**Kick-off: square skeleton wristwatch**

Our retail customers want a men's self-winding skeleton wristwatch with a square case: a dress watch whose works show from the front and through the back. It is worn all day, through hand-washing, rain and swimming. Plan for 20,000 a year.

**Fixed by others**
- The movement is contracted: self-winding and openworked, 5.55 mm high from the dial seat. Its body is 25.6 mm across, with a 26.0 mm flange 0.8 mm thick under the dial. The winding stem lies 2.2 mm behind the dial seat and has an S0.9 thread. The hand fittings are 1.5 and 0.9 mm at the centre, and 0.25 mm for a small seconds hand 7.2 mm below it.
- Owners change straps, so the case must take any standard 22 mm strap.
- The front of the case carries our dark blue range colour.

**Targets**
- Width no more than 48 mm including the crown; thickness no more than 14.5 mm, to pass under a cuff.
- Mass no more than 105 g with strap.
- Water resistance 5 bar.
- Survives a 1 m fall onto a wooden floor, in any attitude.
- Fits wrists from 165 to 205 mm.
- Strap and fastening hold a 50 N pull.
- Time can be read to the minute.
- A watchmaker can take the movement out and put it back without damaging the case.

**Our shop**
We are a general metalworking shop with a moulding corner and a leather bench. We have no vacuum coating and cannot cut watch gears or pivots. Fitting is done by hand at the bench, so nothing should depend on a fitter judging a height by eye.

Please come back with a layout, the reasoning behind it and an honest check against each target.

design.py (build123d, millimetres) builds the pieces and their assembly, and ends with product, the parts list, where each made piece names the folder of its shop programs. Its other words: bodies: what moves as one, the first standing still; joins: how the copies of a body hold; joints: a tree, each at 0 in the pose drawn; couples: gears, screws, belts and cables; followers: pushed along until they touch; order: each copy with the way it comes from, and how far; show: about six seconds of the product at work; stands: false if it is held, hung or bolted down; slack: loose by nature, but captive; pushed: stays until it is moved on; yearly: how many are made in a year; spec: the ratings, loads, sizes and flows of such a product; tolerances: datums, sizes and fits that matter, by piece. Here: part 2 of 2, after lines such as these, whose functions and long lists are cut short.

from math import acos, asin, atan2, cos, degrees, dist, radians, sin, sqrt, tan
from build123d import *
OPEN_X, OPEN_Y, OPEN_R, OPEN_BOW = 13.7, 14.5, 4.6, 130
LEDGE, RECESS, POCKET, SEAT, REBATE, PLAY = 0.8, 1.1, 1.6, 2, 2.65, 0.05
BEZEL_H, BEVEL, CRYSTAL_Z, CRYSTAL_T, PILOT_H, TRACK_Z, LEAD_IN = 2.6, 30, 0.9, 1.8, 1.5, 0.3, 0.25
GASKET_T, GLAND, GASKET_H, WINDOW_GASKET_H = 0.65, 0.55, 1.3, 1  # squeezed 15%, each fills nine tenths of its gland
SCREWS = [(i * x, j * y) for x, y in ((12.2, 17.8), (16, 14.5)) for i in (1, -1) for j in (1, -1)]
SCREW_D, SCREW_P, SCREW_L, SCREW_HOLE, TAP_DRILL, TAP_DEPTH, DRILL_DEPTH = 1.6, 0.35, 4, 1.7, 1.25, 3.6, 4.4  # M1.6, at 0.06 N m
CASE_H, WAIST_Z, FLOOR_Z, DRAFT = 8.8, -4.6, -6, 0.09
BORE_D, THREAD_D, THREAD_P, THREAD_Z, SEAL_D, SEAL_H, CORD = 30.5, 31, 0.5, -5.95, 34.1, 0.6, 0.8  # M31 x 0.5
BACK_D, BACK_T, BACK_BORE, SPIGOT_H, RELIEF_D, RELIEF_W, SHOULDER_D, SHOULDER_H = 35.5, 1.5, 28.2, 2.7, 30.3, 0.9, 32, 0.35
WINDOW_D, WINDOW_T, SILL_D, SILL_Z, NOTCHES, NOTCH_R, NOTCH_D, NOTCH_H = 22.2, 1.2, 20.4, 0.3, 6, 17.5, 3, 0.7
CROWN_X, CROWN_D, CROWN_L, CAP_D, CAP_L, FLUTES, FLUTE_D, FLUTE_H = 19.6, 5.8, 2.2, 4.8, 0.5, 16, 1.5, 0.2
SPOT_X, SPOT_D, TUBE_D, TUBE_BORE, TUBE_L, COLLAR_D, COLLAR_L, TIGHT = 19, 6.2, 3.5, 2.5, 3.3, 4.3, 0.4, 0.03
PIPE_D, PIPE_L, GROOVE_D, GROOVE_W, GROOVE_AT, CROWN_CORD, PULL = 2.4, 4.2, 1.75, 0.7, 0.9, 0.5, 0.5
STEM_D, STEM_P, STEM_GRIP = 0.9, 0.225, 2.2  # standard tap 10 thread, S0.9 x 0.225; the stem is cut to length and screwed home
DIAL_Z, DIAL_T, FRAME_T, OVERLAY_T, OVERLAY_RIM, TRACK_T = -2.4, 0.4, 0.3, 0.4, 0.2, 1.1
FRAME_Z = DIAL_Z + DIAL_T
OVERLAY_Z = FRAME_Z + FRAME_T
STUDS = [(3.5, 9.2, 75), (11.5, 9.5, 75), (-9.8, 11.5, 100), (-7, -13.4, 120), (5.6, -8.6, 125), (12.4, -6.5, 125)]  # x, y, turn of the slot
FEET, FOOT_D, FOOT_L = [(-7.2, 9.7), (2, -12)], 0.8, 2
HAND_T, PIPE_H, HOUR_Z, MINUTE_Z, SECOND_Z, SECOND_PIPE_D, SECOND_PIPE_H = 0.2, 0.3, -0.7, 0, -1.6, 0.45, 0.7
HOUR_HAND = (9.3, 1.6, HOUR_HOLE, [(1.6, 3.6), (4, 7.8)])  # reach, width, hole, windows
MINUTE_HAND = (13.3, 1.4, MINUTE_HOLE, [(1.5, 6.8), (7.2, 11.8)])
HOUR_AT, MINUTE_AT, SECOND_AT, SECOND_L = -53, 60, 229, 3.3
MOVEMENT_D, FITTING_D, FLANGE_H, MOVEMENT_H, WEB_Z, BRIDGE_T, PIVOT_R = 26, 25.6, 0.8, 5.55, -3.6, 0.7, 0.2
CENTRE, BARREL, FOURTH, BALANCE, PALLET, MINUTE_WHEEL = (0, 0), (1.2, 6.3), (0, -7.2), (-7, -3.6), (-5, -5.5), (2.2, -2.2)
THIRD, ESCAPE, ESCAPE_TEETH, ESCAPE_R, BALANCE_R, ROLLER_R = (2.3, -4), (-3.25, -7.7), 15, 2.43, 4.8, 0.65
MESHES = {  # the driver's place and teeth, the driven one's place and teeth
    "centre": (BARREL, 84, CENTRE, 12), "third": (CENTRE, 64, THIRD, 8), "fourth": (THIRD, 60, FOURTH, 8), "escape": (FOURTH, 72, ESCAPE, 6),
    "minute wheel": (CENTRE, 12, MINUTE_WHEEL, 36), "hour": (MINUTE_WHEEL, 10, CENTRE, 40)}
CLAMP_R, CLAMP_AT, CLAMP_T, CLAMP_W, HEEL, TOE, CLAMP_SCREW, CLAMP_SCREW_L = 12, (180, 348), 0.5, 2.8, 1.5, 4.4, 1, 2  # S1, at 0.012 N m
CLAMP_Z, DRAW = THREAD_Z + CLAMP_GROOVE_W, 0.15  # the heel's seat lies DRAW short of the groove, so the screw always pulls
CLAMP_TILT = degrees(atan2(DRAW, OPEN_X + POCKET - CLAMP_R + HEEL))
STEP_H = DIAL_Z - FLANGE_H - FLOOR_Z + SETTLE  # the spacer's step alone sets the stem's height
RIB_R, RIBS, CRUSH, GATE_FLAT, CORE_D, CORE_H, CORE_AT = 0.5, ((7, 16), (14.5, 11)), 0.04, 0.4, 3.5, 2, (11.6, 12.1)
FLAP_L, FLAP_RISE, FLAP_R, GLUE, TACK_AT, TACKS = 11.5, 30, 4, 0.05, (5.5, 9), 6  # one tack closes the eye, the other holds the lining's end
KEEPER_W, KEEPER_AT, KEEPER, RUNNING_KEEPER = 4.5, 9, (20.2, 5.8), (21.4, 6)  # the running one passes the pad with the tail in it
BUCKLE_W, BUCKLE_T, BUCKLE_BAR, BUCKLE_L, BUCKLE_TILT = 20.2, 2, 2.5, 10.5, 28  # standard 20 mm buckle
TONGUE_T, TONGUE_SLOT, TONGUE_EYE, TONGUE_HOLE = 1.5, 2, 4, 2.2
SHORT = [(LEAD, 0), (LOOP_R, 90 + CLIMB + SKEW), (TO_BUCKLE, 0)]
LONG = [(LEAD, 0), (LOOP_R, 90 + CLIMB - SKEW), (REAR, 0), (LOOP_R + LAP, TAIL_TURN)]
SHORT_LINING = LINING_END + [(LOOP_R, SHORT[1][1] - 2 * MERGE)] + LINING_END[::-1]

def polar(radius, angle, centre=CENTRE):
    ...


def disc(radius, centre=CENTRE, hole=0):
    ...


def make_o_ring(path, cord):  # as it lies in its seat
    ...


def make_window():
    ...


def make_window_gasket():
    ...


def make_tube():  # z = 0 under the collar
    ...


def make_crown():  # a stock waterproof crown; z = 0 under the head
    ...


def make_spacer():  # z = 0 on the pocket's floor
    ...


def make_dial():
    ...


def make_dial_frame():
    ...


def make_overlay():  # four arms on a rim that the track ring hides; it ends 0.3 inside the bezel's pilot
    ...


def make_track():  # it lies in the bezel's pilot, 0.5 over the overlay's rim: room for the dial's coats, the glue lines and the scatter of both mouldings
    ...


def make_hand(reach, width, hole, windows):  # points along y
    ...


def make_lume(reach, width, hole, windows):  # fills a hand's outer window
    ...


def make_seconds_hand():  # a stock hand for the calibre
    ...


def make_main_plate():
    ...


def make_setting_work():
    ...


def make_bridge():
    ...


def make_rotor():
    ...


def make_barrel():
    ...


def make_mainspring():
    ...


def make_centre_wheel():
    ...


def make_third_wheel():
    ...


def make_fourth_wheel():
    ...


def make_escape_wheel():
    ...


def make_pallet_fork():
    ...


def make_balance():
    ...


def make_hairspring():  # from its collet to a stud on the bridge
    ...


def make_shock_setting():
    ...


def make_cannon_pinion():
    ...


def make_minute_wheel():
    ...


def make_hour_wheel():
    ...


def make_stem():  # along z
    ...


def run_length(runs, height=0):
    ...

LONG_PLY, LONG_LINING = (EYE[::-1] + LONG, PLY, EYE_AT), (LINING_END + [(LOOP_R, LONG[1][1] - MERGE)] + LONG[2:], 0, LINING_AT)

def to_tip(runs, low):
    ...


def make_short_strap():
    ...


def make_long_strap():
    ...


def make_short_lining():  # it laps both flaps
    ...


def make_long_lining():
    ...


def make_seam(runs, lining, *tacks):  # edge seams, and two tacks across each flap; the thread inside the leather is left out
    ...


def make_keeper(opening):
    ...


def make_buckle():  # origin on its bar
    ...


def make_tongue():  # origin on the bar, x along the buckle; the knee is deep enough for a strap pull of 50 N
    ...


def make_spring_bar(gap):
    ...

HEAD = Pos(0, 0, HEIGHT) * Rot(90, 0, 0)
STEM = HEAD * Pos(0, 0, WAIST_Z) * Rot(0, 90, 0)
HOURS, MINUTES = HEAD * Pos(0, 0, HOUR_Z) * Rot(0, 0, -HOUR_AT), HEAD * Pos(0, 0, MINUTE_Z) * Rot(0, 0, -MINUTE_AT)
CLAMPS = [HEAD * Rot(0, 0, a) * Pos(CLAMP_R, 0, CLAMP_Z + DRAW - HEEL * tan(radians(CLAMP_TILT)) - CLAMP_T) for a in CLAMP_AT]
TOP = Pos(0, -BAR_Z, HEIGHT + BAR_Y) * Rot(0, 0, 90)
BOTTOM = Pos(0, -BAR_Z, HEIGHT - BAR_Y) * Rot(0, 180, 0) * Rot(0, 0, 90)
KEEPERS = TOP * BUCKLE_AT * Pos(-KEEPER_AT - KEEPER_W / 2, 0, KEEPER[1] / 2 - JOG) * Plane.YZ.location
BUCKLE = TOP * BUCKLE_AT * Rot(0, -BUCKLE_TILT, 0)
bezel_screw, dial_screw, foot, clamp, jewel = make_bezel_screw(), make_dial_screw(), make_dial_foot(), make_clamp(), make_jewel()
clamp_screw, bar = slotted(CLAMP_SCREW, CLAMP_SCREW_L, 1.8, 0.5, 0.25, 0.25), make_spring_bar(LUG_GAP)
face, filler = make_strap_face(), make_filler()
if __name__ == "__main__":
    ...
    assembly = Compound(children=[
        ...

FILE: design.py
        HEAD * Pos(0, 0, SEAL_H / 2 - CASE_H) * make_o_ring(disc((SHOULDER_D + CORD) / 2), CORD),  # Back seal-1
        HEAD * Pos(0, 0, -CASE_H - BACK_T) * make_window(),  # Back window-1
        HEAD * Pos(0, 0, WINDOW_T - CASE_H - BACK_T) * Rot(180, 0, 0) * make_window_gasket(),  # Window gasket-1
        STEM * Pos(0, 0, SPOT_X) * make_tube(),  # Crown tube-1

        STEM * Pos(0, 0, CROWN_X) * make_crown(),  # Crown-1
        STEM * Pos(0, 0, CROWN_X - GROOVE_AT - GROOVE_W / 2) * make_o_ring(disc((GROOVE_D + TUBE_BORE) / 4), CROWN_CORD),  # Crown seal-1
        HEAD * Pos(0, 0, FLOOR_Z) * make_spacer(),  # Spacer-1
        *[place * Rot(0, CLAMP_TILT, 0) * clamp for place in CLAMPS],  # Casing clamp
        *[place * Rot(180, 0, 0) * clamp_screw for place in CLAMPS],  # Clamp screw
        HEAD * Pos(0, 0, DIAL_Z) * make_dial(),  # Dial-1
        *[HEAD * Pos(x, y, DIAL_Z - FOOT_L) * foot for x, y in FEET],  # Dial foot
        HEAD * Pos(0, 0, FRAME_Z) * make_dial_frame(),  # Dial frame-1
        HEAD * Pos(0, 0, OVERLAY_Z) * make_overlay(),  # Overlay-1
        *[HEAD * Pos(x, y, OVERLAY_Z + OVERLAY_T) * Rot(0, 0, turn) * dial_screw for x, y, turn in STUDS],  # Dial screw
        HEAD * make_track(),  # Track ring-1
        HOURS * make_hand(*HOUR_HAND),  # Hour hand-1
        HOURS * make_lume(*HOUR_HAND),  # Hour lume-1
        MINUTES * make_hand(*MINUTE_HAND),  # Minute hand-1
        MINUTES * make_lume(*MINUTE_HAND),  # Minute lume-1
        HEAD * Pos(*FOURTH, SECOND_Z) * Rot(0, 0, -SECOND_AT) * make_seconds_hand(),  # Seconds hand-1
        HEAD * make_main_plate(),  # Main plate-1
        HEAD * make_setting_work(),  # Setting work-1
        HEAD * make_bridge(),  # Bridge-1
        HEAD * make_rotor(),  # Rotor-1
        HEAD * Pos(BARREL) * make_barrel(),  # Barrel-1
        HEAD * Pos(BARREL) * make_mainspring(),  # Mainspring-1
        HEAD * make_centre_wheel(),  # Centre wheel-1
        HEAD * Pos(THIRD) * make_third_wheel(),  # Third wheel-1
        HEAD * Pos(FOURTH) * make_fourth_wheel(),  # Fourth wheel-1
        HEAD * Pos(ESCAPE) * make_escape_wheel(),  # Escape wheel-1
        HEAD * make_pallet_fork(),  # Pallet fork-1
        HEAD * Pos(BALANCE) * make_balance(),  # Balance-1
        HEAD * Pos(BALANCE) * Rot(0, 0, 110) * make_hairspring(),  # Hairspring-1
        HEAD * Pos(BALANCE) * make_shock_setting(),  # Shock setting-1
        *[HEAD * Pos(place) * jewel for place in (BALANCE, PALLET)],  # Jewel
        HEAD * make_cannon_pinion(),  # Cannon pinion-1
        HEAD * Pos(MINUTE_WHEEL) * make_minute_wheel(),  # Minute wheel-1
        HEAD * make_hour_wheel(),  # Hour wheel-1
        STEM * make_stem(),  # Stem-1
        TOP * make_short_strap(),  # Short strap-1
        TOP * make_short_lining(),  # Short lining-1
        TOP * make_seam(SHORT, SHORT_LINING, *TACK_AT, *[run_length(SHORT) - s for s in TACK_AT]),  # Short seam-1
        BOTTOM * make_long_strap(),  # Long strap-1
        BOTTOM * make_long_lining(),  # Long lining-1
        BOTTOM * make_seam(to_tip(LONG, 0), LONG_LINING[0], *TACK_AT),  # Long seam-1
        *[half * filler for half in (TOP, BOTTOM)],  # Filler
        *[half * face for half in (TOP, BOTTOM)],  # Strap face
        *[half * bar for half in (TOP, BOTTOM)],  # Spring bar
        KEEPERS * make_keeper(KEEPER),  # Keeper-1
        KEEPERS * Pos(0, 0, -KEEPER_W) * make_keeper(RUNNING_KEEPER),  # Running keeper-1
        BUCKLE * make_buckle(),  # Buckle-1
        BUCKLE * Rot(90, 0, 0) * Pos(0, 0, -TONGUE_T / 2) * make_tongue(),  # Tongue-1
        BUCKLE * make_spring_bar(BUCKLE_W),  # Buckle bar-1
    ])

STAINLESS, BRASS = "stainless steel 316", "brass C260"
POLISHED, BROWN = "polished stainless steel", "#763a22 leather"
BLUED = "#123a72 ion-plated stainless steel"  # 1.5 um of titanium aluminium nitride, which a vacuum coater puts on after the shop's last step
CALIBRE = "automatic skeleton movement, 11.5 lignes, 21600 bph, 42 h"
FRONT, BACK, RIGHT, LEFT, UP, DOWN = [0, -1, 0], [0, 1, 0], [1, 0, 0], [-1, 0, 0], [0, 0, 1], [0, 0, -1]
STEEL_WORK = ["Setting work", "Barrel", "Mainspring", "Escape wheel", "Pallet fork", "Hairspring", "Cannon pinion", "Minute wheel", "Hour wheel"]
GILT_WORK = ["Centre wheel", "Third wheel", "Fourth wheel", "Balance", "Shock setting"]


def made(material, finish, *names, **more):
    return {name: {"folder": name.lower().replace(" ", "_"), "material": material, "finish": finish, **more} for name in names}


def bought(what, material, finish, *names, **more):
    return {name: {"bought": what, "material": material, "finish": finish, **more} for name in names}


def threads(male, d, pitch, start, end, places=(CENTRE,)):
    return [{"male": male, "d": d, "pitch": pitch, "from": [*place, start], "to": [*place, end]} for place in places]


def each(name, count):
    return [f"{name}-{k + 1}" for k in range(count)]


def one(*names):
    return [name + "-1" for name in names]


def at(place, z):
    return list((HEAD * Pos(*place, z)).position)


def hinge(name, place, on="case", **more):
    return {"name": name, "type": "hinge", "on": on, "moves": name, "at": at(place, WEB_Z), "axis": BACK, **more}


def couple(follows, drive, *wheels, mesh):
    _, m, _, n = MESHES[mesh]
    return {"follows": follows, "drive": drive, "ratio": -m / n if mesh == follows else -n / m, "between": one(*wheels)}


def put(copies, way=None, travel=15, **more):
    return {"put": copies if isinstance(copies, list) else [copies], **({"from": way, "travel": travel} if way else {}), **more}


product = {
    "name": "Square skeleton automatic wristwatch",
    "yearly": 20000,
    "pieces": {
        **made(STAINLESS, POLISHED, "Case middle", threads=threads(False, THREAD_D, THREAD_P, SEAL_H - CASE_H, THREAD_Z)
               + threads(False, SCREW_D, SCREW_P, 0, -TAP_DEPTH, SCREWS)),
        **made(STAINLESS, POLISHED, "Case back", threads=threads(True, THREAD_D, THREAD_P, SHOULDER_H + RELIEF_W, SPIGOT_H)),
        **made(STAINLESS, POLISHED, "Buckle", "Tongue"),
        **made(STAINLESS, "stainless steel", "Crown tube"),
        **made("stainless spring steel 301", "stainless steel", "Casing clamp"),
        **made(STAINLESS, BLUED, "Bezel"),
        **made(STAINLESS, BLUED, "Bezel screw", threads=threads(True, SCREW_D, SCREW_P, -0.6, -SCREW_L)),
        **made("TPU", "#10244a plastic", "Crystal gasket", "Window gasket"),
        **made("acetal (POM)", "grey plastic", "Spacer"),
        **made("ABS", "#1a2f5e plastic", "Track ring"),
        **made(BRASS, "#1c3869 paint", "Dial", "Dial foot"),
        **made(BRASS, "nickel", "Dial frame"),
        **made(BRASS, "silver", "Overlay"),
        **made(BRASS, "chrome", "Hour hand", "Minute hand"),
        **made("nickel silver", "nickel silver", "Dial screw"),
        **made("leather", BROWN, "Short strap", "Long strap", "Strap face", "Filler", "Keeper", "Running keeper"),
        **made("leather", "#cfa988 leather", "Short lining", "Long lining"),
        **bought("mineral watch glass 30.3 x 31.9 x 1.8", "glass", "clear", "Crystal"),
        **bought("mineral watch glass 22.2 x 1.2", "glass", "clear", "Back window"),
        **bought("O-ring NBR 35 x 0.8", "rubber NBR", "black rubber", "Bezel seal"),
        **bought("ORING 32x0.8", "rubber NBR", "black rubber", "Back seal"),
        **bought("ORING 1.7x0.5", "rubber NBR", "black rubber", "Crown seal"),
        **bought("waterproof watch crown 5.8 x 2.7, tap 10, for a tube bore of 2.5", STAINLESS, POLISHED, "Crown",
                 threads=threads(False, STEM_D, STEM_P, -PIPE_L, STEM_GRIP - PIPE_L)),
        **bought("small seconds hand 3.3 with pipe, for a 0.25 pivot", BRASS, "chrome", "Seconds hand"),
        **bought("casing screw S1 x 2", STAINLESS, POLISHED, "Clamp screw", threads=threads(True, CLAMP_SCREW, 0.25, 0, -CLAMP_SCREW_L)),
        **bought("spring bar 22 x 1.8", STAINLESS, POLISHED, "Spring bar"),
        **bought("spring bar 20 x 1.8", STAINLESS, POLISHED, "Buckle bar"),
        **bought("luminous resin", "resin", "white plastic", "Hour lume", "Minute lume"),
        **bought("waxed polyester thread 0.45", "fabric", "#8f4a32 fabric", "Short seam", "Long seam"),
        **bought(CALIBRE, "brass C360", "nickel", "Main plate",
                 threads=threads(False, CLAMP_SCREW, 0.25, CLAMP_Z + DRAW, CLAMP_Z + CLAMP_SCREW_L, [polar(CLAMP_R, a) for a in CLAMP_AT])),
        **bought(CALIBRE, "brass C360", "steel", "Bridge", "Rotor"),
        **bought(CALIBRE, "stainless steel 420", "stainless steel", *STEEL_WORK),
        **bought(CALIBRE, "stainless steel 420", "stainless steel", "Stem", threads=threads(True, STEM_D, STEM_P, CROWN_X - PIPE_L + STEM_GRIP, MOVEMENT_D / 2)),
        **bought(CALIBRE, "brass C360", "gold", *GILT_WORK),
        **bought(CALIBRE, "glass", "#a0306a plastic", "Jewel")},

    "bodies": {
        "case": one("Case middle"), "crown": one("Crown", "Crown seal", "Stem"), "rotor": one("Rotor"), "barrel": one("Barrel", "Mainspring"),
        "centre": one("Centre wheel"), "third": one("Third wheel"), "fourth": one("Fourth wheel", "Seconds hand"), "escape": one("Escape wheel"),
        "fork": one("Pallet fork"), "balance": one("Balance"), "minute": one("Cannon pinion", "Minute hand", "Minute lume"),
        "minute wheel": one("Minute wheel"), "hour": one("Hour wheel", "Hour hand", "Hour lume"),
        "buckle": one("Buckle", "Buckle bar"), "tongue": one("Tongue")},
    # The tube goes in with sealant, and the crown and all ten working screws with thread lock; two side screws of the movement pinch the dial's feet
    # Faces and flaps are glued as well as sewn; a bar's "snap" is its sprung tips
    "joins": [
        *[[*one(*pair), "press"] for pair in (
            ("Crown tube", "Case middle"), ("Crystal gasket", "Bezel"), ("Crystal", "Crystal gasket"), ("Window gasket", "Case back"),
            ("Back window", "Window gasket"), ("Hour hand", "Hour wheel"), ("Minute hand", "Cannon pinion"), ("Seconds hand", "Fourth wheel"))],
        *[[*one(*pair), "glue"] for pair in (
            ("Dial frame", "Dial"), ("Overlay", "Dial frame"), ("Track ring", "Bezel"), ("Hour lume", "Hour hand"), ("Minute lume", "Minute hand"))],
        *[[screw, "Overlay-1", "glue"] for screw in each("Dial screw", 6)],
        *[[foot, "Dial-1", "solder"] for foot in each("Dial foot", 2)],  # silver-brazed in a jig by micro torch, on 0.05 foil of Ag 156; pickled, then lacquered
        *[join for k, half in ((1, "Short"), (2, "Long")) for join in (
            [f"{half} lining-1", f"{half} strap-1", "glue"], [f"Filler-{k}", f"{half} strap-1", "glue"], [f"Strap face-{k}", f"{half} strap-1", "sew"],
            [f"{half} seam-1", f"{half} strap-1", "sew"], [f"Spring bar-{k}", "Case middle-1", "snap"])],
        ["Buckle bar-1", "Buckle-1", "snap"], ["Keeper-1", "Short lining-1", "sew"], ["Running keeper-1", "Keeper-1", "rests"]],
    "joints": [
        # The movement's setting lever stops and holds the crown at both ends; pushed in it winds, pulled out it turns "minute"
        {"name": "crown", "type": "turn-slide", "on": "case", "moves": "crown", "at": at((CROWN_X, 0), WAIST_Z), "axis": RIGHT, "range": [0, PULL]},
        hinge("rotor", CENTRE, holds_by="load"),  # its own weight swings it, and it winds the spring through reversing wheels
        hinge("barrel", BARREL), hinge("centre", CENTRE), hinge("third", THIRD), hinge("fourth", FOURTH), hinge("escape", ESCAPE),
        hinge("fork", PALLET, range=[-12, 12]), hinge("balance", BALANCE, range=[-270, 270], flexes="Hairspring-1"),
        hinge("minute", CENTRE, on="centre", holds_by=one("Cannon pinion", "Centre wheel")),  # carried by friction; it slips when the hands are set
        hinge("minute wheel", MINUTE_WHEEL), hinge("hour", CENTRE),
        # Done up, the strap keeps buckle and tongue still; undone, each swings about half a turn
        *[{"name": name, "type": "hinge", "on": on, "moves": name, "at": list(BUCKLE.position), "axis": RIGHT, "slack": True}
          for name, on in (("buckle", "case"), ("tongue", "buckle"))]],
    "couples": [  # the barrel drives and the escapement only lets it down; the train is listed from that end
        couple("fourth", "escape", "Fourth wheel", "Escape wheel", mesh="escape"), couple("third", "fourth", "Third wheel", "Fourth wheel", mesh="fourth"),
        couple("centre", "third", "Centre wheel", "Third wheel", mesh="third"), couple("barrel", "centre", "Barrel", "Centre wheel", mesh="centre"),
        couple("minute wheel", "minute", "Minute wheel", "Cannon pinion", mesh="minute wheel"),
        couple("hour", "minute wheel", "Hour wheel", "Minute wheel", mesh="hour")],
    "followers": [{"joint": "fork", "between": one("Pallet fork", "Balance"), "pushed": True},
                  {"joint": "escape", "between": one("Escape wheel", "Pallet fork"), "toward": -1, "runs_on": 360 / ESCAPE_TEETH}],
    "order": [
        put("Case middle-1"), put("Crown tube-1", RIGHT), put("Spacer-1", FRONT),
        {"group": "dial", "steps": [put("Dial-1"), put(each("Dial foot", 2), BACK), put("Dial frame-1", FRONT), put("Overlay-1", FRONT), put(each("Dial screw", 6), FRONT)]},
        *[{"group": hand, "steps": [put(f"{hand} hand-1"), put(f"{hand} lume-1", in_place="poured")]} for hand in ("Hour", "Minute")],
        {"group": "works", "steps": [put(one("Main plate", "Bridge", *STEEL_WORK, *GILT_WORK) + each("Jewel", 2)),
                                     put("@dial", FRONT), put("Seconds hand-1", FRONT), put("@Hour", FRONT), put("@Minute", FRONT)]},
        put("@works", FRONT),
        # The stem lines the loose movement up with the tube; the clamps are screwed down only once the crown turns and pulls freely
        {"group": "crown", "steps": [put("Crown-1"), put("Crown seal-1", LEFT), put("Stem-1", LEFT)]}, put("@crown", RIGHT, 20),
        *[put(f"Casing clamp-{k + 1}", path=[[-1.3 * cos(radians(a)), 0, -1.3 * sin(radians(a))], [0, 15, 0]]) for k, a in enumerate(CLAMP_AT)],
        put(each("Clamp screw", 2), BACK),
        {"group": "bezel", "steps": [put("Bezel-1"), put("Crystal gasket-1", FRONT), put("Crystal-1", FRONT), put("Track ring-1", BACK), put("Bezel seal-1", BACK)]},
        put("@bezel", FRONT), put(each("Bezel screw", 8), FRONT), put("Rotor-1", BACK), put("Back seal-1", BACK),
        {"group": "back", "steps": [put("Case back-1"), put("Window gasket-1", BACK), put("Back window-1", BACK)]}, put("@back", BACK),
        {"group": "short half", "steps": [
            put("Short strap-1"), put("Short lining-1", RIGHT, 30), put("Filler-1", UP), put("Strap face-1", UP), put("Short seam-1", in_place="threaded"),
            put("Running keeper-1", DOWN, 30), put("Keeper-1", DOWN, 30), put("Tongue-1", BACK), put("Buckle bar-1", RIGHT, 30), put("Buckle-1", FRONT), put("Spring bar-1", RIGHT, 30)]},
        {"group": "long half", "steps": [
            put("Long strap-1"), put("Long lining-1", RIGHT, 30), put("Filler-2", DOWN), put("Strap face-2", DOWN), put("Long seam-1", in_place="threaded"),
            put("Spring bar-2", RIGHT, 30)]},
        put("@short half", UP), put("@long half", DOWN, 60)],  # the halves are built and fitted flat, and buckled afterwards
    "show": [*[{"move": {"balance": 200 * (-1) ** k, "rotor": 45 * (k + 1)}, "seconds": 0.3} for k in range(8)],
             {"move": {"crown.slide": PULL}, "seconds": 0.4}, {"move": {"crown.turn": 1080, "minute": 720}, "seconds": 2.8},
             {"move": {"crown.slide": 0}, "seconds": 0.4}],
    "stands": False,
    "tolerances": {  # the seats of the seals, the ledge under the movement's flange, and the faces that set the gaps over the dial
        "Bezel": {"features": [{"at": [0, side * (OPEN_Y + SEAT), CRYSTAL_Z + 0.5], "place": 0.02} for side in (1, -1)]
                  + [{"at": [0, OPEN_Y + (LEDGE + RECESS) / 2, TRACK_Z], "place": 0.02}, {"at": [0, OPEN_Y + RECESS + 2 * PLAY, -PILOT_H], "place": 0.02}]},
        "Case middle": {"features": [{"at": [*CORE_AT, FLOOR_Z], "place": 0.02}]},
        "Spacer": {"features": [{"at": [0, (FITTING_D + MOVEMENT_D) / 4 + PLAY, STEP_H], "place": 0.07},
                                {"at": [0, FITTING_D / 2 + PLAY, STEP_H / 2], "size": [-2 * PLAY, PLAY]}]},
        "Track ring": {"features": [{"at": [0, OPEN_Y + LEDGE / 2, TRACK_Z - TRACK_T], "place": 0.07}]},
        "Case back": {"features": [{"at": [WINDOW_D / 2 + GLAND, 0, -BACK_T / 2], "size": "H8"}]},
        "Crown tube": {"features": [{"at": [TUBE_BORE / 2, 0, -1], "size": "H7"}]}},
    "spec": {"size": [43.4, None, None], "grams": 90, "ip": 68, "use": "worn on the wrist, wet", "drop_mm": 1000,
             "loads": [{"on": "Crystal-1", "newtons": 480, "way": BACK}, {"on": "Back window-1", "newtons": 190, "way": FRONT}]},
}
